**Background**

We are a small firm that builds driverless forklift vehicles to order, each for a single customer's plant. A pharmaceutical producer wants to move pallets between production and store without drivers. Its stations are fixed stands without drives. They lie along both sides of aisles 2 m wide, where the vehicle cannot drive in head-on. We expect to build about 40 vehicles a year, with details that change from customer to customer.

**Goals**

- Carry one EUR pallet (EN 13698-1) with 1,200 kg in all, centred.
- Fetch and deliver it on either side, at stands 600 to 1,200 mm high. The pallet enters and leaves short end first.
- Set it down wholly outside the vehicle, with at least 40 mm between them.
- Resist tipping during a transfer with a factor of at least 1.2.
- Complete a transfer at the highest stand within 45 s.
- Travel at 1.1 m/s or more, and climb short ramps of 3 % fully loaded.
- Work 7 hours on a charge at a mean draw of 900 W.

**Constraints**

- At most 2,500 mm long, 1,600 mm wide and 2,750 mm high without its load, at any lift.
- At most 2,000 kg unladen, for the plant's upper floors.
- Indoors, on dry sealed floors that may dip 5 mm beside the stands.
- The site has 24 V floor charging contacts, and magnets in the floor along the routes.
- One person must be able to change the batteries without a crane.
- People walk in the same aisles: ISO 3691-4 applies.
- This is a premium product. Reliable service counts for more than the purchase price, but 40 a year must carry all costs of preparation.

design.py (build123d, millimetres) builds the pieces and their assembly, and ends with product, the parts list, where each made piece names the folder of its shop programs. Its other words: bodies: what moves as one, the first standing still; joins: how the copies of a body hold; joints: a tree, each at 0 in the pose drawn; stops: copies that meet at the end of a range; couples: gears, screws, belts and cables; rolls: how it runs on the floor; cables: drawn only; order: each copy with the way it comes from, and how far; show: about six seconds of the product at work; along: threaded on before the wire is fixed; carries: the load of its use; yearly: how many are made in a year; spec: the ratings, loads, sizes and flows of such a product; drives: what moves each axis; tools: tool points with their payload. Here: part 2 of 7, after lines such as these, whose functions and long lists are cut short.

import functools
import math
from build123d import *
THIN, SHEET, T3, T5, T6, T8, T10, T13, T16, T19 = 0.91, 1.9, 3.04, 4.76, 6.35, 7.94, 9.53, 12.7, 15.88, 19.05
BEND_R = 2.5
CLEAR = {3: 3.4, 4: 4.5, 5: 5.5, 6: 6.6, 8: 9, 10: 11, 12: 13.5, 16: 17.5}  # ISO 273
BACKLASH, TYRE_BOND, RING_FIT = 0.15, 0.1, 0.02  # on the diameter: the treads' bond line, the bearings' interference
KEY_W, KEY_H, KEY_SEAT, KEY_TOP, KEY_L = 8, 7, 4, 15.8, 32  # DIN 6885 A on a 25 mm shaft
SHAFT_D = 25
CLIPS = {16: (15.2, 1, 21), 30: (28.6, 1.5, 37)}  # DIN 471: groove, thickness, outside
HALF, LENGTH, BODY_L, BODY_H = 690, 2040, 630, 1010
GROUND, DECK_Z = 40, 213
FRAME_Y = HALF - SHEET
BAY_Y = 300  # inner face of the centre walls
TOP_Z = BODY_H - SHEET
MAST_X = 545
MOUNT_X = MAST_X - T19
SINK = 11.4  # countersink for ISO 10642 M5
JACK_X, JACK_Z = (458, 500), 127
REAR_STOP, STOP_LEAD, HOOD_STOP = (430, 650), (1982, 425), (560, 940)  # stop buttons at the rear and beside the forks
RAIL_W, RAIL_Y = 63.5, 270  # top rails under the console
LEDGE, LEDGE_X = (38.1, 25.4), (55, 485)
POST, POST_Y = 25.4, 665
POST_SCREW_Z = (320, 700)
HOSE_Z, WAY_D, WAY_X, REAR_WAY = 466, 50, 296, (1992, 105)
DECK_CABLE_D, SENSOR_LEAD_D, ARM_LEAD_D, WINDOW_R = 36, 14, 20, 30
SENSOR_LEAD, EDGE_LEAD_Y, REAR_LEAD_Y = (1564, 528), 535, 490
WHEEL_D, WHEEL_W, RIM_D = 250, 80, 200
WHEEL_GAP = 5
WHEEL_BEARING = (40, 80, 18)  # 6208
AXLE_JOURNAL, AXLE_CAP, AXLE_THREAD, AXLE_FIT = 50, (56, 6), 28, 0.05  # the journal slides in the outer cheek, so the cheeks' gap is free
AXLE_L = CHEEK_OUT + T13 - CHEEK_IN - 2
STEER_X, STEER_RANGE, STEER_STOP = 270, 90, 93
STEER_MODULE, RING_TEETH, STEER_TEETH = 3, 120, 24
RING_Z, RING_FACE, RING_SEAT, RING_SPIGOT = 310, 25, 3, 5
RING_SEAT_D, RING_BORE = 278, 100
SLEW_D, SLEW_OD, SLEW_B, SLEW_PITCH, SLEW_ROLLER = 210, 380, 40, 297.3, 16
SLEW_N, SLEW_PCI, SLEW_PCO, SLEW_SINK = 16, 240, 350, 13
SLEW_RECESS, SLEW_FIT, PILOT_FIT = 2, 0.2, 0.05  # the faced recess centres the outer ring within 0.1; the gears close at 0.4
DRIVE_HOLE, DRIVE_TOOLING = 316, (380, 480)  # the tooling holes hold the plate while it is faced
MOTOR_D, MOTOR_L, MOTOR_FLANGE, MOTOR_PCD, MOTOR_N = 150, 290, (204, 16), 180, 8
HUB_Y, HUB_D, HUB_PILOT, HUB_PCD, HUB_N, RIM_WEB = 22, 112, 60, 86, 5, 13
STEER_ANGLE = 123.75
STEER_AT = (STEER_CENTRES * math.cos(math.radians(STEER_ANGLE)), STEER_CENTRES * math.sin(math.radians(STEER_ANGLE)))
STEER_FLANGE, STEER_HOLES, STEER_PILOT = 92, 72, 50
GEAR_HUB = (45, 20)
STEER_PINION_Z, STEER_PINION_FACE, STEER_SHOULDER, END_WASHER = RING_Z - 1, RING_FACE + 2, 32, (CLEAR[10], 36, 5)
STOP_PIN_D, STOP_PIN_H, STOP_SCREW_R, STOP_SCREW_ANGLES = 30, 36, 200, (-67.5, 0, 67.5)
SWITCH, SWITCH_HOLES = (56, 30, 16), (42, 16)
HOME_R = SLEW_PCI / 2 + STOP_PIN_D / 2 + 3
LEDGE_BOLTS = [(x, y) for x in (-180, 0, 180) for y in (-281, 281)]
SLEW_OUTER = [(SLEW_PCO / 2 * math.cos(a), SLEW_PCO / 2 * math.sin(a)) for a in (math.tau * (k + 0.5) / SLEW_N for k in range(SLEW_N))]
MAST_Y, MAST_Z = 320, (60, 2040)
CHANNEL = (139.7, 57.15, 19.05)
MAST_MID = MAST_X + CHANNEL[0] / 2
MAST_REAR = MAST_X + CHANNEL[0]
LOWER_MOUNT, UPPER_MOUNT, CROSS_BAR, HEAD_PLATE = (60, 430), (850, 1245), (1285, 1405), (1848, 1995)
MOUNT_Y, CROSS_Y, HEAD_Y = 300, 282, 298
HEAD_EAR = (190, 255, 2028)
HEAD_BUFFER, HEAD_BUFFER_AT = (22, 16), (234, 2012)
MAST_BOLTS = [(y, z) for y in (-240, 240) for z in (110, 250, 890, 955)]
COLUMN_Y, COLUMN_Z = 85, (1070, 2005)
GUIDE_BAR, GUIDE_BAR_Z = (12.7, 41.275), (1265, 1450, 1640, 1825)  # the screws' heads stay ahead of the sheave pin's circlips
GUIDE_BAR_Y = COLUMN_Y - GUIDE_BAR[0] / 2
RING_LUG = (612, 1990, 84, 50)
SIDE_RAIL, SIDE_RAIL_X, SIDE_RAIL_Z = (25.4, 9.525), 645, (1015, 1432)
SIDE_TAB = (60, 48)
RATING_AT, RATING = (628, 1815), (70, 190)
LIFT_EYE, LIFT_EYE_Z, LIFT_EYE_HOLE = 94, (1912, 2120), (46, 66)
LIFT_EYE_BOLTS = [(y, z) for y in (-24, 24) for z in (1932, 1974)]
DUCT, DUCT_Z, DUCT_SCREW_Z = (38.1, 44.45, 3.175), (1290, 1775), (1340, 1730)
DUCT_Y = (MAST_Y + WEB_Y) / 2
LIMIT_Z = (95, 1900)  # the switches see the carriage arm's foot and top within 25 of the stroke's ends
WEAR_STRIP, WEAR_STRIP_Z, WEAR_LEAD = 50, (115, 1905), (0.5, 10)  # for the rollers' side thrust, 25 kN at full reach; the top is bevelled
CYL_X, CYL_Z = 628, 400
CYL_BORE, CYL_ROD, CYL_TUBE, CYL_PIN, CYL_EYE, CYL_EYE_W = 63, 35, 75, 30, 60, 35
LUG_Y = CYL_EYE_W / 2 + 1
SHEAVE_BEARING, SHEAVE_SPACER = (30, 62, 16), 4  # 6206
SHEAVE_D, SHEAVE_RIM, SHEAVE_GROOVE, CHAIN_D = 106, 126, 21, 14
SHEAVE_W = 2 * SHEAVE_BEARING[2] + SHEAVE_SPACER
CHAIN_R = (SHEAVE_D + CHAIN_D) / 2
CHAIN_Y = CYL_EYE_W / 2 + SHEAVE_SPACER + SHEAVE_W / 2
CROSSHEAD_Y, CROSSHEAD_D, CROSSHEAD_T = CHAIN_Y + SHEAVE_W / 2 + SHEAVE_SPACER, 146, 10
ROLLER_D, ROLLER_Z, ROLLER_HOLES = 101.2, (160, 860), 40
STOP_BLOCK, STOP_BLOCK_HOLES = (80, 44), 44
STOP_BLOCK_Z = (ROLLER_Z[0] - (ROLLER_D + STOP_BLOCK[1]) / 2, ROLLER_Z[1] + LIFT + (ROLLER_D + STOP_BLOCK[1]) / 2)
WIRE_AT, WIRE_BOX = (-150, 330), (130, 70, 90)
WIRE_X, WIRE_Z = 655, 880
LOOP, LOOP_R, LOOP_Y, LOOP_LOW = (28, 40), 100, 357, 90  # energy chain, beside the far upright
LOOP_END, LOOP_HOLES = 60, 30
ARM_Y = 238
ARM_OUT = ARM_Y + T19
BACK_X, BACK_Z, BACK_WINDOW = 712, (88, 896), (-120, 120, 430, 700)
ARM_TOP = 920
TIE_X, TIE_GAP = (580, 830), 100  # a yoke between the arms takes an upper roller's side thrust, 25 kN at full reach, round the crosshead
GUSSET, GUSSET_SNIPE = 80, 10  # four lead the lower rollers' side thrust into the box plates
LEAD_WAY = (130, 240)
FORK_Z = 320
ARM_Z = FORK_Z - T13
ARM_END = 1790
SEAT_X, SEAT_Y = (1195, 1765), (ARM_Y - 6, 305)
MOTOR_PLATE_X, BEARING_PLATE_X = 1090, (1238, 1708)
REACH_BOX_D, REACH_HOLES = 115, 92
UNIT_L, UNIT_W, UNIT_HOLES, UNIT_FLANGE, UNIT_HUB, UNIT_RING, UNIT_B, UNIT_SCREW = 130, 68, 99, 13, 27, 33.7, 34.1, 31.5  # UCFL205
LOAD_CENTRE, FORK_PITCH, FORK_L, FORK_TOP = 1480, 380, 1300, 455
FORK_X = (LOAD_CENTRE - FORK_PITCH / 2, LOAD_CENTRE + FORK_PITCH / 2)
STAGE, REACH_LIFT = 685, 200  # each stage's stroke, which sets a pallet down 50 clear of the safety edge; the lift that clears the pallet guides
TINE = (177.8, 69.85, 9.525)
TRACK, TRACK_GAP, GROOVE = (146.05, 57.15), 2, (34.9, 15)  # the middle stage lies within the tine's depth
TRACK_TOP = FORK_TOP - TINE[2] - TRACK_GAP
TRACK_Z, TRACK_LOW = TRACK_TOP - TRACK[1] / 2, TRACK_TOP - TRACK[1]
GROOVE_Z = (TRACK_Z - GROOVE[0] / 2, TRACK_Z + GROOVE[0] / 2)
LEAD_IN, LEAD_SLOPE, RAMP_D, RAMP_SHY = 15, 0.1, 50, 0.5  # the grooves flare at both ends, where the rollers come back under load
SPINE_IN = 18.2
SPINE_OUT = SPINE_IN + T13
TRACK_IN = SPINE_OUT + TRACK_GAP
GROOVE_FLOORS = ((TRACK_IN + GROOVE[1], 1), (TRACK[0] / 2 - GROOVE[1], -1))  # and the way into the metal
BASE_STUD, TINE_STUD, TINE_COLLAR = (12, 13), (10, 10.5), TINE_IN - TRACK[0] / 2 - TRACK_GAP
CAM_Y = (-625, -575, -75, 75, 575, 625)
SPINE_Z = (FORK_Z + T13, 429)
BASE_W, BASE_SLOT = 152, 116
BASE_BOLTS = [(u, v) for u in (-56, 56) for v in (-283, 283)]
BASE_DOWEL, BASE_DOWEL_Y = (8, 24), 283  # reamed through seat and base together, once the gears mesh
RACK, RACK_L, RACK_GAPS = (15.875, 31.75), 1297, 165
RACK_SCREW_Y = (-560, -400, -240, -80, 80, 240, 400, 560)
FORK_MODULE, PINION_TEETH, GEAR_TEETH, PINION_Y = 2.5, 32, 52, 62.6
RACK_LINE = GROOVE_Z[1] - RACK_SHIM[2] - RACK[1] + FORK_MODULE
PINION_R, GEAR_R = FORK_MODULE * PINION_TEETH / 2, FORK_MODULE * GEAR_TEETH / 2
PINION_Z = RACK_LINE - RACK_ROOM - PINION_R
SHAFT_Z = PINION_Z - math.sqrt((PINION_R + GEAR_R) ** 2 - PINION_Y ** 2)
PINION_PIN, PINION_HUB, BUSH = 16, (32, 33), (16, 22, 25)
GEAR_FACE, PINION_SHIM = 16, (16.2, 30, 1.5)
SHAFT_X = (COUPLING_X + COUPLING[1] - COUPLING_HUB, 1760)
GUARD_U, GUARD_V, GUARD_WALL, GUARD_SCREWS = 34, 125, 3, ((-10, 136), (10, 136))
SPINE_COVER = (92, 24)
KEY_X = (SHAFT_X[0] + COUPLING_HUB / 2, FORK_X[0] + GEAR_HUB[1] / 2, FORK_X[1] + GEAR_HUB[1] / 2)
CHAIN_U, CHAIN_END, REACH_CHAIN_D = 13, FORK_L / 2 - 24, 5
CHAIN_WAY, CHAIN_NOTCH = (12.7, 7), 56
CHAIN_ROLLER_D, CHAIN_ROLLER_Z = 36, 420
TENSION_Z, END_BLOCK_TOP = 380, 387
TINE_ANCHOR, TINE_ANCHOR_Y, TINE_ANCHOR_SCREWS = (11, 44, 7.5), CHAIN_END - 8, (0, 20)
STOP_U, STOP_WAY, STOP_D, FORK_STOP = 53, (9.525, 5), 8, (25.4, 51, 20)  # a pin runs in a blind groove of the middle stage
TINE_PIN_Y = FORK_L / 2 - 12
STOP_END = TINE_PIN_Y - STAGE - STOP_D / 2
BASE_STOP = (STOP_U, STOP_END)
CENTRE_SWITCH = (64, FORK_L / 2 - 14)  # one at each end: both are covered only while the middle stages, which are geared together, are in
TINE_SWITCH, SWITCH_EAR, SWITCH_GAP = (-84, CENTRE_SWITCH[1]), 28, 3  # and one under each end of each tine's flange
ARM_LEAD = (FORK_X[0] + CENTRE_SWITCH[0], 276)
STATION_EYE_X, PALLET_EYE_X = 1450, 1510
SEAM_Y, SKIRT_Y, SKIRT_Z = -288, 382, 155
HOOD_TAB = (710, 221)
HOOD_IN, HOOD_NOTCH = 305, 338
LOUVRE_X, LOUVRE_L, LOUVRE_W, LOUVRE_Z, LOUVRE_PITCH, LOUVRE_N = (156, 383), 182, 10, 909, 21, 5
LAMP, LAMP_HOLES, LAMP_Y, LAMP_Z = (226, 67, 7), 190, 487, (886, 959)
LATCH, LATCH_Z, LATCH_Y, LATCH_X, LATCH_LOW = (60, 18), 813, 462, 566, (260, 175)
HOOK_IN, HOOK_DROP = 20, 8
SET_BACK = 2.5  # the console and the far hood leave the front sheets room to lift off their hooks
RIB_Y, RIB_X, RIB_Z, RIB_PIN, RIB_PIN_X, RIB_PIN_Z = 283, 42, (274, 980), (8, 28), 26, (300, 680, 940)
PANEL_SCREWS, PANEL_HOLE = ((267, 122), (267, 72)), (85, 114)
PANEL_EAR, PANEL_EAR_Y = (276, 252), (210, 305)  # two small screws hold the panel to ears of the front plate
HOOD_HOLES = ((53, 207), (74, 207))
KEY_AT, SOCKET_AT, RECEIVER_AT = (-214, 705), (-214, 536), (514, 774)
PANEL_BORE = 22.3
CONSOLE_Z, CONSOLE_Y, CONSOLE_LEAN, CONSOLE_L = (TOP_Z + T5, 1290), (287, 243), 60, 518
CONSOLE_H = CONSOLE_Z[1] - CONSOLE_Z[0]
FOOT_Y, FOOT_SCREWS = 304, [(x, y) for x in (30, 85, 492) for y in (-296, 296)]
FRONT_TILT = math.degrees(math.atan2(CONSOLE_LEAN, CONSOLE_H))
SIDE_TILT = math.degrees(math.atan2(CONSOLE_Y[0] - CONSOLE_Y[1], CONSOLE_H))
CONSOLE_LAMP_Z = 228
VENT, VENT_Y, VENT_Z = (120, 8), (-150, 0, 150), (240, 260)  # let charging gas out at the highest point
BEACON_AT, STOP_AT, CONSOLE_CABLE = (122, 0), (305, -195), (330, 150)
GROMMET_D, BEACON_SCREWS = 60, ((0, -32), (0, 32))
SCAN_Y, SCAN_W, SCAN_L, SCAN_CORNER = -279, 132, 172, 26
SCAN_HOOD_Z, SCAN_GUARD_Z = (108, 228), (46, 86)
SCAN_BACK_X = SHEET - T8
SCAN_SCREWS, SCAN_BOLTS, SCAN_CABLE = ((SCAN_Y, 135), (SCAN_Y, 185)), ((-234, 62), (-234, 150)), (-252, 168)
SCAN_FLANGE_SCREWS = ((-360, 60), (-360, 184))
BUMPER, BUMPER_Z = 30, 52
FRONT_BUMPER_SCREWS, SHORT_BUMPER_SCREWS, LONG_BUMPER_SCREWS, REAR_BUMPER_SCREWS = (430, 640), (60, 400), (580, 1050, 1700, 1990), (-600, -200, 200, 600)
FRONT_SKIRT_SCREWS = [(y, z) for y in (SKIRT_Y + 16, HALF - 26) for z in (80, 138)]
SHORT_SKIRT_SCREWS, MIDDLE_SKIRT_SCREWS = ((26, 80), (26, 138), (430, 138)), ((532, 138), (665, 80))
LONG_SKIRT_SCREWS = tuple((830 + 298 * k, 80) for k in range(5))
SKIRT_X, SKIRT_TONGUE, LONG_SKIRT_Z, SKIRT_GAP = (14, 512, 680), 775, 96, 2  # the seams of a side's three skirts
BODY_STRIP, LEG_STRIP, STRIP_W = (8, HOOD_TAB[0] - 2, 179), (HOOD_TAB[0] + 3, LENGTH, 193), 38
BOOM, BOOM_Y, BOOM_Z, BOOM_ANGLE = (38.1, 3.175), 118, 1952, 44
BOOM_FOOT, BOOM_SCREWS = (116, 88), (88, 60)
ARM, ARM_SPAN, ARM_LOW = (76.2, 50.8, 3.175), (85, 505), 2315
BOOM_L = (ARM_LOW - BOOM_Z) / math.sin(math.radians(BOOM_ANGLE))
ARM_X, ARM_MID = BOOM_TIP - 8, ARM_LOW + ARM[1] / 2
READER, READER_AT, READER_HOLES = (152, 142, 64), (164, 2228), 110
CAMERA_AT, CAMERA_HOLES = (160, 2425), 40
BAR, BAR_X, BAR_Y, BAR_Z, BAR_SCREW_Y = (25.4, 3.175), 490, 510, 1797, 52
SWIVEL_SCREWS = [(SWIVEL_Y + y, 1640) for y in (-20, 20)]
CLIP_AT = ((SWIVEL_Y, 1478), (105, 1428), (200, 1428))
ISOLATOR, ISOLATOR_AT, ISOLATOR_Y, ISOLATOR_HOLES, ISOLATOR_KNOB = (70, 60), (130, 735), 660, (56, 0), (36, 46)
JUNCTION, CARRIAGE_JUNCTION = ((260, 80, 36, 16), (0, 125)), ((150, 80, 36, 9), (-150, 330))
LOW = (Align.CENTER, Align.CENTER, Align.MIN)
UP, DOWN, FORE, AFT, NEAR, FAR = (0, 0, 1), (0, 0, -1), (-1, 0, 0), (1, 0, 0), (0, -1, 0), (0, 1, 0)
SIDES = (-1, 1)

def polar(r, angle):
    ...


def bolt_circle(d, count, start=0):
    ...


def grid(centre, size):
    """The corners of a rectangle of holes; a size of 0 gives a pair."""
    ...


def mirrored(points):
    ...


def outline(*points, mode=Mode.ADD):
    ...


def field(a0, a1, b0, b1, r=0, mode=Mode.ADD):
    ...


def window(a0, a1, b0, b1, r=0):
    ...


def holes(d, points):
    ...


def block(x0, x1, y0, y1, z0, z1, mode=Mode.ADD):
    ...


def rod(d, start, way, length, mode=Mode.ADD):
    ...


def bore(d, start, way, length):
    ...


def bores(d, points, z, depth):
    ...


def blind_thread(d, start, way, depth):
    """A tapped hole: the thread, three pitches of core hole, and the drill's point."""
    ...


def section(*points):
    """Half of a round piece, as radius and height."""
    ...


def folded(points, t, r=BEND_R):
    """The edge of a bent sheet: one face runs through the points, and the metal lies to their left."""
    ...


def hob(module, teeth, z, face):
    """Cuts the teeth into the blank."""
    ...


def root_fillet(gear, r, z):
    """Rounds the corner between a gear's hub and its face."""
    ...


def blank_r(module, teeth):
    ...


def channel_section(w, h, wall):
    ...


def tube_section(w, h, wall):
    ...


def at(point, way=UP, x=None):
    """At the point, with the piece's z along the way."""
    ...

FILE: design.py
def make_load_axle():
    """The bolt draws its shoulder against the bearings, and them against the inner cheek."""
    r, journal, shoulder = WHEEL_BEARING[0] / 2 - 0.01, AXLE_JOURNAL / 2 - 0.01, T13 + WHEEL_GAP
    with BuildPart() as axle:
        revolve(section((0, -3), (journal - 1, -3), (journal, -2), (journal, shoulder), (r, shoulder), (r, AXLE_L - 1), (r - 1, AXLE_L), (0, AXLE_L)), Axis.Z)
        blind_thread(16, (0, 0, AXLE_L), DOWN, AXLE_THREAD)
    return axle.part


@functools.cache
def make_spacer(inner, outer, length):
    with BuildPart() as spacer:
        Cylinder(outer / 2, length, align=LOW)
        bore(inner, (0, 0, 0), UP, length)
    return spacer.part


def make_axle_cap():
    return make_spacer(CLEAR[16], *AXLE_CAP)


def make_wheel_spacer():
    return make_spacer(WHEEL_BEARING[0] + 0.2, 50, WHEEL_GAP)


def make_wheel_sleeve():
    return make_spacer(WHEEL_BEARING[0] + 0.2, 50, WHEEL_W - 2 * WHEEL_BEARING[2])


def make_drive_rim():
    """Its z is the vehicle's -y; the web seats on the gearbox's hub."""
    r, w, pilot = (RIM_D - TYRE_BOND) / 2, WHEEL_W / 2, HUB_PILOT / 2 + 0.02
    with BuildPart() as rim:
        revolve(section((r - 12, -w), (r - 1, -w), (r, 1 - w), (r, w - 1), (r - 1, w), (r - 12, w), (r - 16, RIM_WEB - HUB_Y), (pilot, RIM_WEB - HUB_Y),
                        (pilot, 0.8 - HUB_Y), (pilot + 0.8, -HUB_Y), (r - 14, -HUB_Y)), Axis.Z)
        bores(CLEAR[12], bolt_circle(HUB_PCD, HUB_N), -HUB_Y, RIM_WEB)
    return rim.part


# ================================================================ steered drive
def make_drive_plate():
    with BuildPart() as plate:
        with BuildSketch():
            field(LEDGE_X[0] - STEER_X, LEDGE_X[1] - STEER_X, 4 - BAY_Y, BAY_Y - 4, 10)
            holes(DRIVE_HOLE, [(0, 0)])
            holes(12, SLEW_OUTER)
            holes(CLEAR[12], LEDGE_BOLTS)
            holes(CLEAR[6], grid((0, 0), DRIVE_TOOLING))
            holes(STEER_PILOT + PILOT_FIT, [STEER_AT])
            holes(8, steer_screws())
            holes(10, [polar(STOP_SCREW_R, a) for a in STOP_SCREW_ANGLES])
            holes(4, grid((-HOME_R - SWITCH_HOLES[0], 0), (0, SWITCH_HOLES[1])))
        extrude(amount=T19)
        bore(SLEW_OD + SLEW_FIT, (0, 0, 0), UP, SLEW_RECESS)
    return plate.part


def steer_screws():
    return [(STEER_AT[0] + x, STEER_AT[1] + y) for x, y in bolt_circle(STEER_HOLES * math.sqrt(2), 4, STEER_ANGLE + 45)]


def make_steering_stop():
    """An arc over the sector that the stop pin must not enter."""
    edge = 180 - STEER_STOP
    with BuildPart() as stop:
        with BuildSketch():
            Circle(STOP_SCREW_R + 15)
            Circle(MOTOR_FLANGE[0] / 2 + 8, mode=Mode.SUBTRACT)
            for s in SIDES:
                with Locations(Rot(0, 0, s * edge)):
                    Rectangle(600, 300, align=(Align.CENTER, Align.MIN if s > 0 else Align.MAX), mode=Mode.SUBTRACT)
                with Locations(Rot(0, 0, s * edge) * Pos(SLEW_PCI / 2, 0)):
                    Rectangle(2 * STOP_PIN_D, STOP_PIN_D, mode=Mode.SUBTRACT)
            holes(CLEAR[10], [polar(STOP_SCREW_R, a) for a in STOP_SCREW_ANGLES])
        extrude(amount=T10)
    return stop.part


def make_steering_bush():
    return make_spacer(CLEAR[12], STOP_PIN_D, STOP_PIN_H)


def make_ring_gear():
    seat, top = RING_FACE + RING_SEAT, RING_FACE + RING_SEAT + RING_SPIGOT
    spigot, tip = SLEW_D / 2 - 0.02, blank_r(STEER_MODULE, RING_TEETH)
    with BuildPart() as gear:
        revolve(section((RING_BORE / 2 + 0.8, 0), (tip, 0), (tip, RING_FACE), (RING_SEAT_D / 2, RING_FACE), (RING_SEAT_D / 2, seat), (spigot, seat), (spigot, top - 0.8),
                        (spigot - 0.8, top), (RING_BORE / 2 + 0.8, top), (RING_BORE / 2, top - 0.8), (RING_BORE / 2, 0.8)), Axis.Z)
        bores(CLEAR[12], bolt_circle(SLEW_PCI, SLEW_N), 0, seat)
        bores(CLEAR[10], bolt_circle(MOTOR_PCD, MOTOR_N, 22.5), 0, top)
        hob(STEER_MODULE, RING_TEETH, 0, RING_FACE)
    return gear.part


def keyed_gear(module, teeth, face):
    """A gear with a hub on its +z side, a keyway on +x and a set screw over the key."""
    r, hub, tip, top = SHAFT_D / 2, GEAR_HUB[0] / 2, blank_r(module, teeth), face + GEAR_HUB[1]
    with BuildPart() as gear:
        revolve(section((r + 0.5, 0), (tip, 0), (tip, face), (hub, face), (hub, top - 0.5), (hub - 0.5, top), (r + 0.5, top), (r, top - 0.5), (r, 0.5)), Axis.Z)
        root_fillet(gear, hub, face)
        block(0, KEY_TOP, -KEY_W / 2, KEY_W / 2, 0, top, Mode.SUBTRACT)
        bore(6, (hub, 0, face + GEAR_HUB[1] / 2), FORE, hub - r)
        hob(module, teeth, 0, face)
    return gear.part


def make_steering_pinion():
    return keyed_gear(STEER_MODULE, STEER_TEETH, STEER_PINION_FACE)


def make_end_washer():
    return make_spacer(*END_WASHER)


# ================================================================ mast, welded
def upright(far):
    """Its z is up, its y points from the web into the mast."""
    with BuildPart() as channel:
        extrude(channel_section(*CHANNEL), amount=MAST_Z[1] - MAST_Z[0])
        for x, z in [p for z in STOP_BLOCK_Z for p in grid((0, z - MAST_Z[0]), (STOP_BLOCK_HOLES, 0))]:
            blind_thread(8, (x, CHANNEL[2], z), NEAR, 11)
        if far:
            for z in DUCT_SCREW_Z:
                blind_thread(6, (CHANNEL[0] / 2, MAST_Y - DUCT_Y, z - MAST_Z[0]), FORE, 12)
            for y, z in [p for z in LIMIT_Z for p in grid((MAST_Y - ARM_OUT - 3 - SWITCH_HOLES[0], z - MAST_Z[0]), (0, SWITCH_HOLES[1]))]:
                blind_thread(4, (-CHANNEL[0] / 2, y, z), AFT, 11)
    return channel.part


def make_near_upright():
    return upright(False)


def make_far_upright():
    return upright(True)


def make_wear_strip():
    top, (edge, angle) = WEAR_STRIP_Z[1], WEAR_LEAD
    with BuildPart() as strip:
        with BuildSketch():
            field(-WEAR_STRIP / 2, WEAR_STRIP / 2, *WEAR_STRIP_Z, 3)
        extrude(amount=T3)
        split(bisect_by=Plane((0, top, edge), z_dir=(0, *polar(1, 90 - angle))), keep=Keep.BOTTOM)
    return strip.part


def loop_plate(root):
    """Stands out from an upright or an arm, and carries one end of the energy chain."""
    with BuildPart() as plate:
        with BuildSketch():
            field(root, LOOP_Y + LOOP[1] / 2, -LOOP_END / 2, LOOP_END / 2)
            holes(5, grid((LOOP_Y, 0), (0, LOOP_HOLES)))
        extrude(amount=T6)
    return plate.part


def make_mast_loop_plate():
    return loop_plate(MAST_Y)


def make_carriage_loop_plate():
    return loop_plate(ARM_OUT)


def make_lower_mount():
    with BuildPart() as plate:
        with BuildSketch():
            field(-MOUNT_Y, MOUNT_Y, *LOWER_MOUNT)
            for s in SIDES:
                window(s * 75, s * 195, 105, 255, 25)
            holes(16, [p for p in MAST_BOLTS if p[1] < LOWER_MOUNT[1]])
            holes(6, grid(WIRE_AT, (0, WIRE_BOX[2] + 20)))
        extrude(amount=T19)
    return plate.part


def make_upper_mount():
    with BuildPart() as plate:
        with BuildSketch():
            field(-MOUNT_Y, MOUNT_Y, *UPPER_MOUNT)
            window(-200, 200, 950, 1060, 25)
            for s in SIDES:
                window(s * 110, s * 215, 1095, 1205, 25)
            holes(16, [p for p in MAST_BOLTS if p[1] > UPPER_MOUNT[0]])
        extrude(amount=T19)
    return plate.part


def make_cross_bar():
    with BuildPart() as bar:
        with BuildSketch():
            field(-CROSS_Y, CROSS_Y, *CROSS_BAR)
        extrude(amount=T19)
        for y, z in CLIP_AT[1:]:
            blind_thread(5, (y, CROSS_BAR[1], T19 / 2), NEAR, 10)
    return bar.part


def make_head_plate():
    with BuildPart() as plate:
        with BuildSketch():
            field(-HEAD_Y, HEAD_Y, *HEAD_PLATE)
            for s in SIDES:
                field(s * HEAD_EAR[0], s * HEAD_EAR[1], HEAD_PLATE[0], HEAD_EAR[2], 5)
            holes(12, LIFT_EYE_BOLTS)
            holes(6, mirrored([HEAD_BUFFER_AT]))
            holes(8, grid((BOOM_Y, BOOM_Z - 4), BOOM_SCREWS))
        extrude(amount=T19)
    return plate.part


def make_column():
    with BuildPart() as plate:
        with BuildSketch():
            field(-COLUMN_Y, COLUMN_Y, *COLUMN_Z)
            holes(6, mirrored([(GUIDE_BAR_Y, z) for z in GUIDE_BAR_Z]))
            holes(8, SWIVEL_SCREWS + mirrored([(BAR_SCREW_Y, BAR_Z)]))
            holes(5, CLIP_AT[:1])
        extrude(amount=T10)
    return plate.part


def make_cylinder_lug():
    with BuildPart() as lug:
        with BuildSketch():
            outline((MAST_X, 150), (MAST_X + 25, 150), (CYL_X + 36, CYL_Z - 45), (CYL_X + 36, CYL_Z + 15), (CYL_X + 22, CYL_Z + 29), (MAST_X, CYL_Z + 29))
            holes(CYL_PIN + 0.3, [(CYL_X, CYL_Z)])
        extrude(amount=T19)
    return lug.part


def make_cylinder_saddle():  # steadies the barrel and anchors both chains
    with BuildPart() as saddle:
        with BuildSketch():
            outline((MAST_X, -80), (CYL_X - 40, -64), (CYL_X, -CYL_TUBE / 2 - 10), (CYL_X, CYL_TUBE / 2 + 10), (CYL_X - 40, 64), (MAST_X, 80))
            with Locations((CYL_X, 0)):
                Circle(CYL_TUBE / 2 + 10)
            window(CYL_X - CYL_TUBE / 2 - 13, CYL_X, -14, 14)
            holes(CYL_TUBE + 0.4, [(CYL_X, 0)])
            holes(CLEAR[16], grid((CYL_X - CHAIN_R, 0), (0, 2 * CHAIN_Y)))
        extrude(amount=T19)
    return saddle.part


def make_ring_lug():
    with BuildPart() as lug:
        with BuildSketch():
            with Locations(RING_LUG[:2]):
                Circle(RING_LUG[2] / 2)
            holes(RING_LUG[3], [RING_LUG[:2]])
        extrude(amount=T16)
    return lug.part


def make_side_rail():
    with BuildPart() as rail:
        Box(*SIDE_RAIL, SIDE_RAIL_Z[1] - SIDE_RAIL_Z[0], align=LOW)
    return rail.part


def make_side_tab():
    with BuildPart() as tab:
        with BuildSketch():
            field(MAST_REAR, MAST_REAR + SIDE_TAB[0], SIDE_RAIL_Z[1] - SIDE_TAB[1], SIDE_RAIL_Z[1])
        extrude(amount=T8)
    return tab.part


# ================================================================ on the mast
def make_rating_plate():
    with BuildPart() as plate:
        with BuildSketch():
            with Locations(RATING_AT):
                RectangleRounded(*RATING, 4)
        extrude(amount=THIN)
    return plate.part


def make_lifting_eye():
    crown = LIFT_EYE_Z[1] - LIFT_EYE / 2
    with BuildPart() as eye:
        with BuildSketch():
            field(-LIFT_EYE / 2, LIFT_EYE / 2, LIFT_EYE_Z[0], crown)
            with Locations((0, crown)):
                Circle(LIFT_EYE / 2)
            with Locations((0, crown - 10)):
                SlotOverall(LIFT_EYE_HOLE[1], LIFT_EYE_HOLE[0], rotation=90, mode=Mode.SUBTRACT)
            holes(CLEAR[12], LIFT_EYE_BOLTS)
        extrude(amount=T19)
    return eye.part


def make_guide_bar():
    with BuildPart() as bar:
        with BuildSketch():
            field(-GUIDE_BAR[0] / 2, GUIDE_BAR[0] / 2, COLUMN_Z[0] + 30, HEAD_PLATE[0] + 30)
        extrude(amount=GUIDE_BAR[1])
        bores(CLEAR[6], [(0, z) for z in GUIDE_BAR_Z], 0, GUIDE_BAR[1])
    return bar.part


def make_mast_stop():
    with BuildPart() as stop:
        with BuildSketch():
            RectangleRounded(*STOP_BLOCK, 3)
            holes(CLEAR[8], grid((0, 0), (STOP_BLOCK_HOLES, 0)))
        extrude(amount=T16)
    return stop.part


def make_cable_duct():
    with BuildPart() as duct:
        extrude(tube_section(*DUCT), amount=DUCT_Z[1] - DUCT_Z[0])
        for z in DUCT_SCREW_Z:
            bore(CLEAR[6], (DUCT[0] / 2, 0, z - DUCT_Z[0]), FORE, DUCT[0] / 2)
            bore(12.5, (-DUCT[0] / 2, 0, z - DUCT_Z[0]), AFT, DUCT[0] / 2)
        bore(25, (-2, -DUCT[1] / 2, CLIP_AT[1][1] - 19 - DUCT_Z[0]), FAR, DUCT[1] / 2)
    return duct.part


def clip_pin(d, grip, head=0):
    """A pin with a circlip groove beyond each end of its grip, or a head at the first."""
    groove, t, _ = CLIPS[d]
    r, g = d / 2 - 0.02, grip / 2
    end = [(r, g), (groove / 2, g), (groove / 2, g + t + 0.1), (r, g + t + 0.1), (r, g + t + 3.2), (r - 0.8, g + t + 4), (0, g + t + 4)]
    start = [(0, -g - 3), (head / 2 - 0.5, -g - 3), (head / 2, -g - 2.5), (head / 2, -g), (r, -g)] if head else [(x, -z) for x, z in end[::-1]]
    with BuildPart() as pin:
        revolve(section(*start, *end), Axis.Z)
    return pin.part


def make_foot_pin():
    return clip_pin(CYL_PIN, 2 * (LUG_Y + T19) + 0.6)


def make_sheave_pin():
    return clip_pin(CYL_PIN, 2 * (CROSSHEAD_Y + CROSSHEAD_T) + 0.4)


def make_sheave():
    seat, w, rim, g = (SHEAVE_BEARING[1] - RING_FIT) / 2, SHEAVE_W / 2, SHEAVE_RIM / 2, SHEAVE_GROOVE / 2
    half = [(seat - 3, SHEAVE_SPACER / 2), (seat, SHEAVE_SPACER / 2), (seat, w - 0.8), (seat + 0.8, w), (rim - 1, w), (rim, w - 1), (rim, g), (SHEAVE_D / 2, g)]
    with BuildPart() as sheave:
        revolve(section(*half, *[(r, -z) for r, z in half[::-1]]), Axis.Z)
    return sheave.part


def make_sheave_spacer():
    return make_spacer(CYL_PIN + 0.2, 38, SHEAVE_SPACER)


def make_crosshead_roller():  # runs on the column, between the guide bars
    return make_spacer(CYL_PIN + 0.3, CROSSHEAD_D, CROSSHEAD_T)


# ================================================================ carriage, welded
def make_carriage_arm():
    front, top = MAST_MID - 42, ARM_TOP
    with BuildPart() as arm:
        with BuildSketch() as plate:
            outline((front, 115), (BACK_X, 75), (1050, 75), (ARM_END, 175), (ARM_END, ARM_Z), (900, ARM_Z), (BACK_X + 28, 540), (BACK_X + 28, top), (front, top))
            fillet(plate.vertices().sort_by_distance((900, ARM_Z))[0], 150)
            holes(SHAFT_D, [(MAST_MID, z) for z in ROLLER_Z])
            holes(CLEAR[10], [p for z in ROLLER_Z for p in grid((MAST_MID, z), (ROLLER_HOLES, ROLLER_HOLES))])
            holes(ARM_LEAD_D, [ARM_LEAD])
        extrude(amount=T19)
    return arm.part


def make_carriage_back():
    with BuildPart() as plate:
        with BuildSketch():
            field(-ARM_Y, ARM_Y, *BACK_Z)
            window(*BACK_WINDOW, 40)
            holes(5, device_holes(*CARRIAGE_JUNCTION))
            holes(8, [(WIRE_AT[0], WIRE_Z)])
        extrude(amount=T13)
    return plate.part


def make_carriage_tie():
    front, rear = TIE_X
    half = [(BACK_X - 4, TIE_GAP), (front + 60, TIE_GAP), (front, ARM_Y - 60), (front, ARM_Y), (BACK_X + 28, ARM_Y), (rear, ARM_Y - 90)]
    with BuildPart() as tie:
        with BuildSketch() as plate:
            outline(*half, *[(x, -y) for x, y in half[::-1]])
            fillet(plate.vertices().filter_by_position(Axis.X, BACK_X - 5, BACK_X), 25)
        extrude(amount=T16)
    return tie.part


def make_carriage_gusset():
    with BuildPart() as gusset:
        with BuildSketch():
            half = [(GUSSET_SNIPE, 0), (GUSSET, 0), (GUSSET, GUSSET_SNIPE / 2)]
            outline(*[(BACK_X - a, ARM_Y - b) for a, b in half + [(b, a) for a, b in half[::-1]]])
        extrude(amount=T10)
    return gusset.part


def make_box_plate():
    with BuildPart() as plate:
        with BuildSketch():
            field(BACK_X + T13, MOTOR_PLATE_X, -ARM_Y, ARM_Y)
            holes(16, [(BACK_X + 60, 0)])  # drain
        extrude(amount=T5)
    return plate.part


def make_chain_bracket():
    with BuildPart() as bracket:
        with BuildSketch():
            outline((BACK_X, -90), (BACK_X, 90), (CYL_X + 44, 60), (CYL_X + 44, 24), (CYL_X + 52, 14), (CYL_X + 52, -14), (CYL_X + 44, -24), (CYL_X + 44, -60))
            holes(CLEAR[16], grid((CYL_X + CHAIN_R, 0), (0, 2 * CHAIN_Y)))
        extrude(amount=T19)
    return bracket.part


def shaft_plate(bottom, slot, tapped, points):
    """A cross plate between the arms, with a slot that the reach shaft drops into."""
    top = max(z for y, z in points) + 16
    with BuildPart() as plate:
        with BuildSketch():
            field(-ARM_Y, ARM_Y, bottom, ARM_Z)
            field(-75, 75, 200, max(top, ARM_Z), 6)
            with Locations((0, SHAFT_Z + 60)):
                SlotCenterToCenter(120, slot, rotation=90, mode=Mode.SUBTRACT)
            holes(tapped, points)
            holes(WAY_D, mirrored([LEAD_WAY]))
        extrude(amount=T13)
    return plate.part


def make_motor_plate():
    return shaft_plate(BACK_Z[0], 52, 8, grid((0, SHAFT_Z), (REACH_HOLES, REACH_HOLES)))


def make_bearing_plate():
    return shaft_plate(185, 40, 12, grid((0, SHAFT_Z), (UNIT_HOLES, 0)))


def make_fork_seat():
    with BuildPart() as seat:
        with BuildSketch():
            field(*SEAT_X, *SEAT_Y, 5)
            holes(CLEAR[12], [(x + u, v) for x in FORK_X for u, v in BASE_BOLTS if v > 0])
            holes(BASE_DOWEL[0], [(x, BASE_DOWEL_Y) for x in FORK_X])
            holes(4, [p for x in (STATION_EYE_X, PALLET_EYE_X) for p in grid((x, SEAT_Y[1] - SWITCH_HOLES[0]), (SWITCH_HOLES[1], 0))])
        extrude(amount=T13)
    return seat.part


# ================================================================ telescopic forks
def make_fork_base():
    with BuildPart() as base:
        with BuildSketch():
            RectangleRounded(BASE_W, FORK_L, 5)
            for s in SIDES:
                field(TINE_SWITCH[0] - SWITCH_EAR / 2, 0, s * (FORK_L / 2 - SWITCH_EAR), s * FORK_L / 2, 5)
            window(-SPINE_IN, SPINE_IN, -BASE_SLOT, BASE_SLOT, 4)
            window(-SPINE_OUT, SPINE_OUT, -GEAR_R + 8, GEAR_R - 8, 4)
            holes(12, BASE_BOLTS + [(u, s * v) for u, v in (CENTRE_SWITCH, TINE_SWITCH) for s in SIDES])
            holes(BASE_DOWEL[0], grid((0, 0), (0, 2 * BASE_DOWEL_Y)))
            holes(CLEAR[STOP_D], [(s * BASE_STOP[0], s * BASE_STOP[1]) for s in SIDES])
            holes(6, [(u, s * v) for s in SIDES for u, v in GUARD_SCREWS])
        extrude(amount=T13)
    return base.part


def make_fork_spine():
    with BuildPart() as spine:
        with BuildSketch():
            field(-FORK_L / 2, FORK_L / 2, *SPINE_Z)
            holes(BASE_STUD[0], [(v, TRACK_Z) for v in CAM_Y])
            holes(PINION_PIN, mirrored([(PINION_Y, PINION_Z)]))
            holes(2 * GEAR_R + 10, [(0, SHAFT_Z)])  # lets the reach gear slide into mesh
        extrude(amount=T13)
    return spine.part


def make_spine_cover():
    """Keeps fingers out of the spine's notch."""
    with BuildPart() as cover:
        with BuildSketch():
            field(-SPINE_COVER[0] / 2, SPINE_COVER[0] / 2, SPINE_Z[0], SPINE_Z[0] + SPINE_COVER[1])
        extrude(amount=T3)
    return cover.part


def make_end_block():
    """Ties the spines together, and holds a chain's tension screw."""
    with BuildPart() as end:
        with BuildSketch():
            field(-SPINE_IN, SPINE_IN, SPINE_Z[0], END_BLOCK_TOP)
            holes(CLEAR[5], [(CHAIN_U, TENSION_Z)])
        extrude(amount=T13)
    return end.part


def make_fork_stop():
    """A post, tapped at its top: the screw that holds it stands out as the stop pin."""
    wide, high, thread = FORK_STOP
    with BuildPart() as stop:
        Box(wide, wide, high, align=LOW)
        revolve(section((0, 0), (CLEAR[STOP_D] / 2, 0), (CLEAR[STOP_D] / 2, high - thread), (STOP_D / 2, high - thread + 0.3), (STOP_D / 2, high), (0, high)), Axis.Z, mode=Mode.SUBTRACT)
    return stop.part


def make_fork_track():
    """The middle stage: the base's rollers run in its inner grooves and the tine's in its outer ones."""
    end, (low, high), way = FORK_L / 2, GROOVE_Z, STOP_WAY[0]
    with BuildPart() as track:
        with BuildSketch(Plane.XZ):
            field(-TRACK[0] / 2, TRACK[0] / 2, TRACK_LOW, TRACK_TOP)
            window(-TRACK_IN, TRACK_IN, TRACK_LOW, high)
            for s in SIDES:
                window(s * (CHAIN_U - CHAIN_WAY[0] / 2), s * (CHAIN_U + CHAIN_WAY[0] / 2), TRACK_TOP - CHAIN_WAY[1], TRACK_TOP)
        extrude(amount=end, both=True)
        for s in SIDES:
            for floor, inward in GROOVE_FLOORS:
                mouth, flare = floor - inward * (GROOVE[1] + 1), floor + inward * LEAD_IN * LEAD_SLOPE
                with BuildSketch(Plane.XY.offset(low)):
                    outline(*[(s * u, v) for u, v in ((mouth, -end), (flare, -end), (floor, LEAD_IN - end), (floor, end - LEAD_IN), (flare, end), (mouth, end))])
                extrude(amount=GROOVE[0], mode=Mode.SUBTRACT)
        for s in SIDES:  # a disc cutter leaves these ramps as it runs out of the grooves
            for z, rise in ((low, -LEAD_SLOPE), (high, LEAD_SLOPE)):
                with BuildSketch(Plane.XY.offset(z - rise * LEAD_IN)):
                    with Locations(*mirrored([(floor - inward * (RAMP_D / 2 + RAMP_SHY), s * (end - LEAD_IN)) for floor, inward in GROOVE_FLOORS])):
                        Circle(RAMP_D / 2)
                extrude(amount=RAMP_D, dir=(0, s, rise), mode=Mode.SUBTRACT)
        with BuildSketch(Plane.XY.offset(high)):  # the chains' sprockets stand in these notches
            with Locations(*grid((0, 0), (2 * CHAIN_U, FORK_L))):
                SlotOverall(2 * CHAIN_NOTCH, CHAIN_WAY[0], rotation=90)
        extrude(amount=TRACK_TOP - high, mode=Mode.SUBTRACT)
        for z, closed, run_out in ((TRACK_LOW, STOP_END + STOP_D / 2 + STAGE, -end - way), (TRACK_TOP - STOP_WAY[1], STOP_END, end + way)):
            with BuildSketch(Plane.XY.offset(z)):
                with Locations(*[(s * STOP_U, s * (closed + run_out) / 2) for s in SIDES]):
                    SlotOverall(abs(closed - run_out), way, rotation=90)
            extrude(amount=STOP_WAY[1], mode=Mode.SUBTRACT)
        with Locations(*[(0, v, TRACK_TOP) for v in RACK_SCREW_Y]):
            CounterSinkHole(CLEAR[5] / 2, SINK / 2, TRACK_TOP - high, 90)
    return track.part


def make_rack():
    """Along x, teeth up, the pitch line at z = 0."""
    m, slope = FORK_MODULE, math.tan(math.radians(20))
    gap, back = math.pi * m / 4, m - RACK[1]
    flanks = [(-gap - m * slope, m), (1.25 * m * slope - gap, -1.25 * m), (gap - 1.25 * m * slope, -1.25 * m), (gap + m * slope, m)]
    teeth = [((k - RACK_GAPS // 2) * math.pi * m + x, z) for k in range(RACK_GAPS) for x, z in flanks]
    comb = Face(Wire.make_polygon([(x, -RACK[0], z) for x, z in [*teeth, (teeth[-1][0], 2 * m), (teeth[0][0], 2 * m)]]))
    with BuildPart() as rack:
        block(-RACK_L / 2, RACK_L / 2, -RACK[0] / 2, RACK[0] / 2, back, m)
        for v in RACK_SCREW_Y:
            blind_thread(5, (v, 0, back), UP, 10)
        for s in SIDES:
            bore(8, (s * CHAIN_END, -RACK[0] / 2, RACK_LINE - CHAIN_ROLLER_Z), FAR, RACK[0])
        extrude(comb, amount=2 * RACK[0], dir=FAR, mode=Mode.SUBTRACT)
    return rack.part

def make_tine():
    """Along z, its back on y = 0."""
    with BuildPart() as tine:
        extrude(channel_section(*TINE), amount=FORK_L / 2, both=True)
        for s in SIDES:
            for v in CAM_Y:
                bore(TINE_STUD[0], (s * TINE[0] / 2, FORK_TOP - TRACK_Z, v), (-s, 0, 0), TINE[2])
            bore(STOP_D, (s * STOP_U, 0, s * TINE_PIN_Y), FAR, TINE[2])
            with Locations(*[at((s * u, 0, s * v), NEAR) for u, v in grid((CHAIN_U, TINE_ANCHOR_Y), TINE_ANCHOR_SCREWS)]):
                CounterSinkHole(CLEAR[5] / 2, SINK / 2, TINE[2], 90)
    return tine.part


def make_fork_pinion():
    r, hub, w = BUSH[1] / 2, PINION_HUB[0] / 2, PINION_HUB[1] / 2
    half = [(blank_r(FORK_MODULE, PINION_TEETH), GEAR_FACE / 2), (hub, GEAR_FACE / 2), (hub, w), (r + 0.5, w), (r, w - 0.5)]
    with BuildPart() as pinion:
        revolve(section(*half, *[(x, -z) for x, z in half[::-1]]), Axis.Z)
        for s in SIDES:
            root_fillet(pinion, hub, s * GEAR_FACE / 2)
        hob(FORK_MODULE, PINION_TEETH, -GEAR_FACE / 2, GEAR_FACE)
    return pinion.part


def make_pinion_pin():
    return clip_pin(PINION_PIN, 2 * SPINE_OUT + 0.4, head=22)


def make_reach_gear():
    return keyed_gear(FORK_MODULE, GEAR_TEETH, GEAR_FACE)


def make_gear_guard():
    """One half of the housing round a reach gear, under the fork's base."""
    def hood_profile(wall):
        with BuildSketch(Plane.YZ.offset(wall - GUARD_U)) as profile:
            r = GEAR_R + 12 - wall
            outline((wall - GUARD_V, FORK_Z), (wall - GUARD_V, FORK_Z - 24), (-0.65 * r, SHAFT_Z - r), (0.65 * r, SHAFT_Z - r), (GUARD_V - wall, FORK_Z - 24), (GUARD_V - wall, FORK_Z))
            fillet(profile.vertices().filter_by_position(Axis.Y, 0, FORK_Z - 1), 30 - wall)
        return profile.sketch

    with BuildPart() as guard:
        extrude(hood_profile(0), amount=2 * GUARD_U, dir=AFT)
        block(-GUARD_U, GUARD_U, 0, GUARD_V + 22, FORK_Z - 5, FORK_Z)
        extrude(hood_profile(GUARD_WALL), amount=2 * (GUARD_U - GUARD_WALL), dir=AFT, mode=Mode.SUBTRACT)
        bore(SHAFT_D + 6, (-GUARD_U, 0, SHAFT_Z), AFT, 2 * GUARD_U)
        split(bisect_by=Plane((0, 0.5, 0), z_dir=FAR))
        bores(CLEAR[6], GUARD_SCREWS, FORK_Z - 5, 5)
    return guard.part


def make_reach_shaft():
    with BuildPart() as shaft:
        rod(SHAFT_D, (0, 0, 0), AFT, SHAFT_X[1] - SHAFT_X[0])
        with BuildSketch(Plane.XY.offset(SHAFT_D / 2)):
            with Locations(*[(x - SHAFT_X[0], 0) for x in KEY_X]):
                SlotOverall(KEY_L, KEY_W)
        extrude(amount=-KEY_SEAT, mode=Mode.SUBTRACT)
    return shaft.part


# ================================================================ covers
def lamp_holes(centres):
    return [(CLEAR[4], [p for c in centres for p in grid(c, (LAMP_HOLES, 0))]), (12, list(centres))]


def side_openings():
    """The louvres and the latch of a hood's side, in x and z."""
    with BuildSketch(Plane.XZ) as openings:
        with Locations(*[(x, LOUVRE_Z + k * LOUVRE_PITCH) for x in LOUVRE_X for k in range(LOUVRE_N)]):
            SlotOverall(LOUVRE_L, LOUVRE_W)
        with Locations((LATCH_X, LATCH_Z)):
            RectangleRounded(LATCH[0] + 0.3, LATCH[1] + 0.3, 2)
    return openings.sketch


def hood(s, front):
    """The wall of the hood on side s: its side and rear, and on the near side its front too."""
    plan = [(0, SEAM_Y - 2), (0, -HALF)] if front else [(SHEET + 0.6, -HALF)]
    plan = [(x, -s * y) for x, y in plan + [(BODY_L, -HALF), (BODY_L, -HOOD_NOTCH)]][::-s]
    with BuildPart() as wall:
        with BuildSketch(Plane.XY.offset(SKIRT_Z + 2)):
            add(folded(plan, SHEET))
        extrude(amount=TOP_Z - SKIRT_Z - 2)
        block(BODY_L - 8, BODY_L, 0, s * HALF, 0, HOOD_TAB[1] + 4, Mode.SUBTRACT)
        block(BODY_L - 8, HOOD_TAB[0], s * FRAME_Y, s * HALF, SKIRT_Z + 2, HOOD_TAB[1])
        extrude(side_openings(), amount=HALF, dir=(0, s, 0), mode=Mode.SUBTRACT)
        for z in POST_SCREW_Z:
            bore(CLEAR[6], (BODY_L, s * POST_Y, z), FORE, SHEET)
        for x, z in HOOD_HOLES:
            bore(CLEAR[6], (x, s * HALF, z), (0, -s, 0), SHEET)
        bore(PANEL_BORE, (BODY_L, s * HOOD_STOP[0], HOOD_STOP[1]), FORE, SHEET)
        if front:
            with BuildSketch(Plane.YZ):
                for d, points in lamp_holes([(-LAMP_Y, z) for z in LAMP_Z]):
                    with Locations(*points):
                        Circle(d / 2)
                with Locations((-LATCH_Y, LATCH_Z)):
                    RectangleRounded(LATCH[0] + 0.3, LATCH[1] + 0.3, 2)
                field(-SKIRT_Y, 0, 0, SCAN_HOOD_Z[1] + 4)
            extrude(amount=SHEET, mode=Mode.SUBTRACT)
        else:
            with BuildSketch(Plane.XZ):  # the isolator's knob stands in this, with room for the hood to lift
                with Locations((ISOLATOR_AT[0], ISOLATOR_AT[1] - HOOK_DROP / 2)):
                    SlotCenterToCenter(HOOK_DROP, ISOLATOR_KNOB[0] + 6, rotation=90)
            extrude(amount=HALF, dir=FAR, mode=Mode.SUBTRACT)
    return wall.part


def make_near_hood():
    return hood(-1, True)


def make_far_hood():
    return hood(1, False)


def hood_top(front):
    with BuildPart() as top:
        with BuildSketch() as plate:
            outline((front, HOOD_IN), (MOUNT_X - 4, HOOD_IN), (MOUNT_X - 4, HOOD_NOTCH), (BODY_L, HOOD_NOTCH), (BODY_L, HALF), (front, HALF))
            fillet(plate.vertices().group_by(Axis.Y)[-1], BEND_R + SHEET)
        extrude(amount=SHEET)
    return top.part


def make_near_hood_top():
    return hood_top(0)


def make_far_hood_top():
    return hood_top(SET_BACK)


def make_front_panel():
    scanner = SCAN_Y + SCAN_W / 2 + 2
    with BuildPart() as panel:
        with BuildSketch():
            outline((SEAM_Y, TOP_Z), (SEAM_Y, SCAN_HOOD_Z[1] + 4), (scanner, SCAN_HOOD_Z[1] + 4), (scanner, GROUND), (SKIRT_Y - 2, GROUND),
                    (SKIRT_Y - 2, SKIRT_Z + 2), (HALF, SKIRT_Z + 2), (HALF, TOP_Z))
            for d, points in lamp_holes([(LAMP_Y, z) for z in LAMP_Z]):
                holes(d, points)
            with Locations((LATCH_Y, LATCH_Z), LATCH_LOW):
                RectangleRounded(LATCH[0] + 0.3, LATCH[1] + 0.3, 2, mode=Mode.SUBTRACT)
            holes(PANEL_BORE, [KEY_AT, SOCKET_AT, RECEIVER_AT, PANEL_HOLE])
            holes(CLEAR[8], PANEL_SCREWS)
            holes(CLEAR[5], mirrored([PANEL_EAR]))
        extrude(amount=SHEET)
    return panel.part


def make_panel_rib():  # stiffens the front panel, and hooks it over the pins in a centre wall
    slot = RIB_PIN[0] + 0.6
    with BuildPart() as rib:
        with BuildSketch():
            field(SHEET, RIB_X, *RIB_Z)
            for z in RIB_PIN_Z:
                with Locations((RIB_PIN_X, z - HOOK_DROP / 2)):
                    SlotCenterToCenter(HOOK_DROP, slot, rotation=90, mode=Mode.SUBTRACT)
                window(RIB_PIN_X - slot / 2, 2 * RIB_X, z - HOOK_DROP - slot, z - HOOK_DROP + slot / 2 - 0.5, 3)
        extrude(amount=T3)
    return rib.part


def make_console_foot():
    with BuildPart() as foot:
        with BuildSketch():
            field(SET_BACK, CONSOLE_L + 4, -FOOT_Y, FOOT_Y, 3)
            window(30, CONSOLE_L - 25, -RAIL_Y, RAIL_Y, 15)
            holes(CLEAR[5], FOOT_SCREWS)
        extrude(amount=T5)
    return foot.part


def console_front():
    return at((SET_BACK, 0, CONSOLE_Z[0]), (-math.cos(math.radians(FRONT_TILT)), 0, math.sin(math.radians(FRONT_TILT))), NEAR)


def console_side(s):
    return at((0, s * CONSOLE_Y[0], CONSOLE_Z[0] + 0.3), (0, s * math.cos(math.radians(SIDE_TILT)), math.sin(math.radians(SIDE_TILT))), (-s, 0, 0))


def make_console_shell():
    low, high, front = CONSOLE_Z[0] + 0.3, CONSOLE_Z[1], SET_BACK + SHEET / math.cos(math.radians(FRONT_TILT))
    with BuildPart() as shell:
        with BuildSketch(Plane.YZ):
            add(folded([(CONSOLE_Y[0], low), (CONSOLE_Y[1], high), (-CONSOLE_Y[1], high), (-CONSOLE_Y[0], low)], SHEET))
        extrude(amount=CONSOLE_L - SHEET)
        with BuildSketch(Plane.XZ):
            outline((0, low - 1), (front - 0.1, low - 1), (front + CONSOLE_LEAN, high - SHEET), (front + CONSOLE_LEAN, high), (0, high))
        extrude(amount=FOOT_Y, both=True, mode=Mode.SUBTRACT)
        bore(PANEL_BORE, (*STOP_AT, high), DOWN, SHEET)
        bore(14, (*BEACON_AT, high), DOWN, SHEET)
        for x, y in BEACON_SCREWS:
            bore(CLEAR[4], (BEACON_AT[0] + x, BEACON_AT[1] + y, high), DOWN, SHEET)
        with Locations(console_side(1) * Pos(-CONSOLE_CABLE[0], CONSOLE_CABLE[1])):
            Cylinder(GROMMET_D / 2, 4 * SHEET, mode=Mode.SUBTRACT)
    return shell.part


def console_end(high, lamp):
    with BuildPart() as plate:
        with BuildSketch() as face:
            outline((-CONSOLE_Y[0], 0.5), (CONSOLE_Y[0], 0.5), (CONSOLE_Y[1], high), (-CONSOLE_Y[1], high))
            fillet(face.vertices().group_by(Axis.Y)[-1], BEND_R + SHEET)
            for d, points in lamp_holes([(0, CONSOLE_LAMP_Z)]) if lamp else []:
                holes(d, points)
            if not lamp:
                with Locations(*[(y, z) for y in VENT_Y for z in VENT_Z]):
                    SlotOverall(*VENT, mode=Mode.SUBTRACT)
        extrude(amount=SHEET)
    return plate.part


def make_console_front():
    return console_end(math.hypot(CONSOLE_H, CONSOLE_LEAN), True)


def make_console_back():
    return console_end(CONSOLE_H, False)


def scanner_plan():
    w, c, x = SCAN_W / 2, SCAN_CORNER, -SCAN_L
    return [(SCAN_BACK_X, SCAN_Y + w), (x + c, SCAN_Y + w), (x, SCAN_Y + w - c), (x, SCAN_Y - w + c), (x + c, SCAN_Y - w), (SCAN_BACK_X, SCAN_Y - w)]


def make_scanner_hood():
    with BuildPart() as wall:
        extrude(folded(scanner_plan(), SHEET), amount=SCAN_HOOD_Z[1] - SCAN_HOOD_Z[0] - SHEET)
        with BuildSketch(Plane.YZ.offset(-SCAN_L)):  # the scanner's status lamps show here
            with Locations((SCAN_Y - 6, 62)):
                RectangleRounded(26, 36, 4)
        extrude(amount=SHEET, mode=Mode.SUBTRACT)
    return wall.part


def make_scanner_guard():
    with BuildPart() as wall:
        extrude(folded(scanner_plan(), SHEET), amount=SCAN_GUARD_Z[1] - SCAN_GUARD_Z[0])
    return wall.part


def make_scanner_lid():
    with BuildPart() as lid:
        with BuildSketch() as plate:
            outline(*scanner_plan())
            fillet(plate.vertices().filter_by_position(Axis.X, -SCAN_L - 1, -SCAN_L / 2), BEND_R + SHEET)
        extrude(amount=SHEET)
    return lid.part


def make_scanner_back():
    with BuildPart() as plate:
        with BuildSketch():
            field(2 - SKIRT_Y, SCAN_Y + SCAN_W / 2, GROUND, SCAN_HOOD_Z[1] + 2)
            holes(CLEAR[6], SCAN_SCREWS + SCAN_FLANGE_SCREWS)
            holes(6, SCAN_BOLTS)
            holes(18, [SCAN_CABLE])
        extrude(amount=T8)
    return plate.part


def make_front_skirt():
    with BuildPart() as skirt:
        with BuildSketch():
            field(SKIRT_Y, HALF, GROUND, SKIRT_Z, 2)
            holes(CLEAR[6], [(y, BUMPER_Z) for y in FRONT_BUMPER_SCREWS] + FRONT_SKIRT_SCREWS)
            holes(11, [(EDGE_LEAD_Y, BUMPER_Z)])
        extrude(amount=SHEET)
    return skirt.part


def make_short_skirt():
    with BuildPart() as skirt:
        with BuildSketch():
            field(*SKIRT_X[:2], GROUND, SKIRT_Z, 2)
            window(*JACK_X, 0, JACK_Z, 3)
            holes(CLEAR[6], [(x, BUMPER_Z) for x in SHORT_BUMPER_SCREWS] + list(SHORT_SKIRT_SCREWS))
        extrude(amount=SHEET)
    return skirt.part


def make_middle_skirt():
    with BuildPart() as skirt:
        with BuildSketch():
            field(SKIRT_X[1] + SKIRT_GAP, SKIRT_X[2], GROUND, SKIRT_Z, 2)
            field(SKIRT_X[1] + SKIRT_GAP, SKIRT_TONGUE, LONG_SKIRT_Z + SKIRT_GAP, SKIRT_Z, 2)
            holes(CLEAR[6], [(LONG_BUMPER_SCREWS[0], BUMPER_Z), *MIDDLE_SKIRT_SCREWS])
        extrude(amount=SHEET)
    return skirt.part


def make_long_skirt():
    with BuildPart() as skirt:
        with BuildSketch():
            field(SKIRT_X[2] + SKIRT_GAP, LENGTH, GROUND, LONG_SKIRT_Z, 2)
            holes(CLEAR[6], [(x, BUMPER_Z) for x in LONG_BUMPER_SCREWS[1:]] + list(LONG_SKIRT_SCREWS))
        extrude(amount=SHEET)
    return skirt.part


def rub_strip(x0, x1, z):
    with BuildPart() as strip:
        with BuildSketch():
            field(x0, x1, z - STRIP_W / 2, z + STRIP_W / 2, 2)
        extrude(amount=T3)
    return strip.part


def make_body_strip():
    return rub_strip(*BODY_STRIP)


def make_leg_strip():
    return rub_strip(*LEG_STRIP)


# ================================================================ boom and sensor rail, welded
def make_boom_foot():
    with BuildPart() as foot:
        with BuildSketch():
            with Locations((BOOM_Y, BOOM_Z - 4)):
                RectangleRounded(*BOOM_FOOT, 6)
            holes(CLEAR[8], grid((BOOM_Y, BOOM_Z - 4), BOOM_SCREWS))
            holes(14, [(BOOM_Y, BOOM_Z)])  # vent
        extrude(amount=T10)
    return foot.part


def make_boom():
    """Along z from the foot; both ends are mitred."""
    with BuildPart() as boom:
        extrude(tube_section(BOOM[0], *BOOM), amount=2 * BOOM_L, both=True)
        split(bisect_by=Plane((0, 0, 0), z_dir=(-math.tan(math.radians(BOOM_ANGLE)), 0, 1)), keep=Keep.TOP)
        split(bisect_by=Plane((0, 0, BOOM_L), z_dir=(math.tan(math.radians(90 - BOOM_ANGLE)), 0, 1)), keep=Keep.BOTTOM)
    return boom.part


def make_boom_arm():
    with BuildPart() as arm:
        extrude(tube_section(*ARM), amount=ARM_SPAN[1] - ARM_SPAN[0])
    return arm.part


def make_boom_plate():
    front, top = READER_AT[0] - READER[0] / 2 - 22, ARM_LOW + ARM[1] + 3
    with BuildPart() as plate:
        with BuildSketch():
            field(front, ARM_X + ARM[0] / 2 + 3, READER_AT[1] - READER[1] / 2 - 12, top, 3)
            field(CAMERA_AT[0] - 15, CAMERA_AT[0] + 15, ARM_LOW, CAMERA_AT[1] + 38, 3)
            holes(CLEAR[6], grid((READER_AT[0] - 50, READER_AT[1]), (0, READER_HOLES)) + grid(CAMERA_AT, (0, CAMERA_HOLES)))
            holes(24, [(READER_AT[0] - 50, READER_AT[1])])
        extrude(amount=T10)
    return plate.part
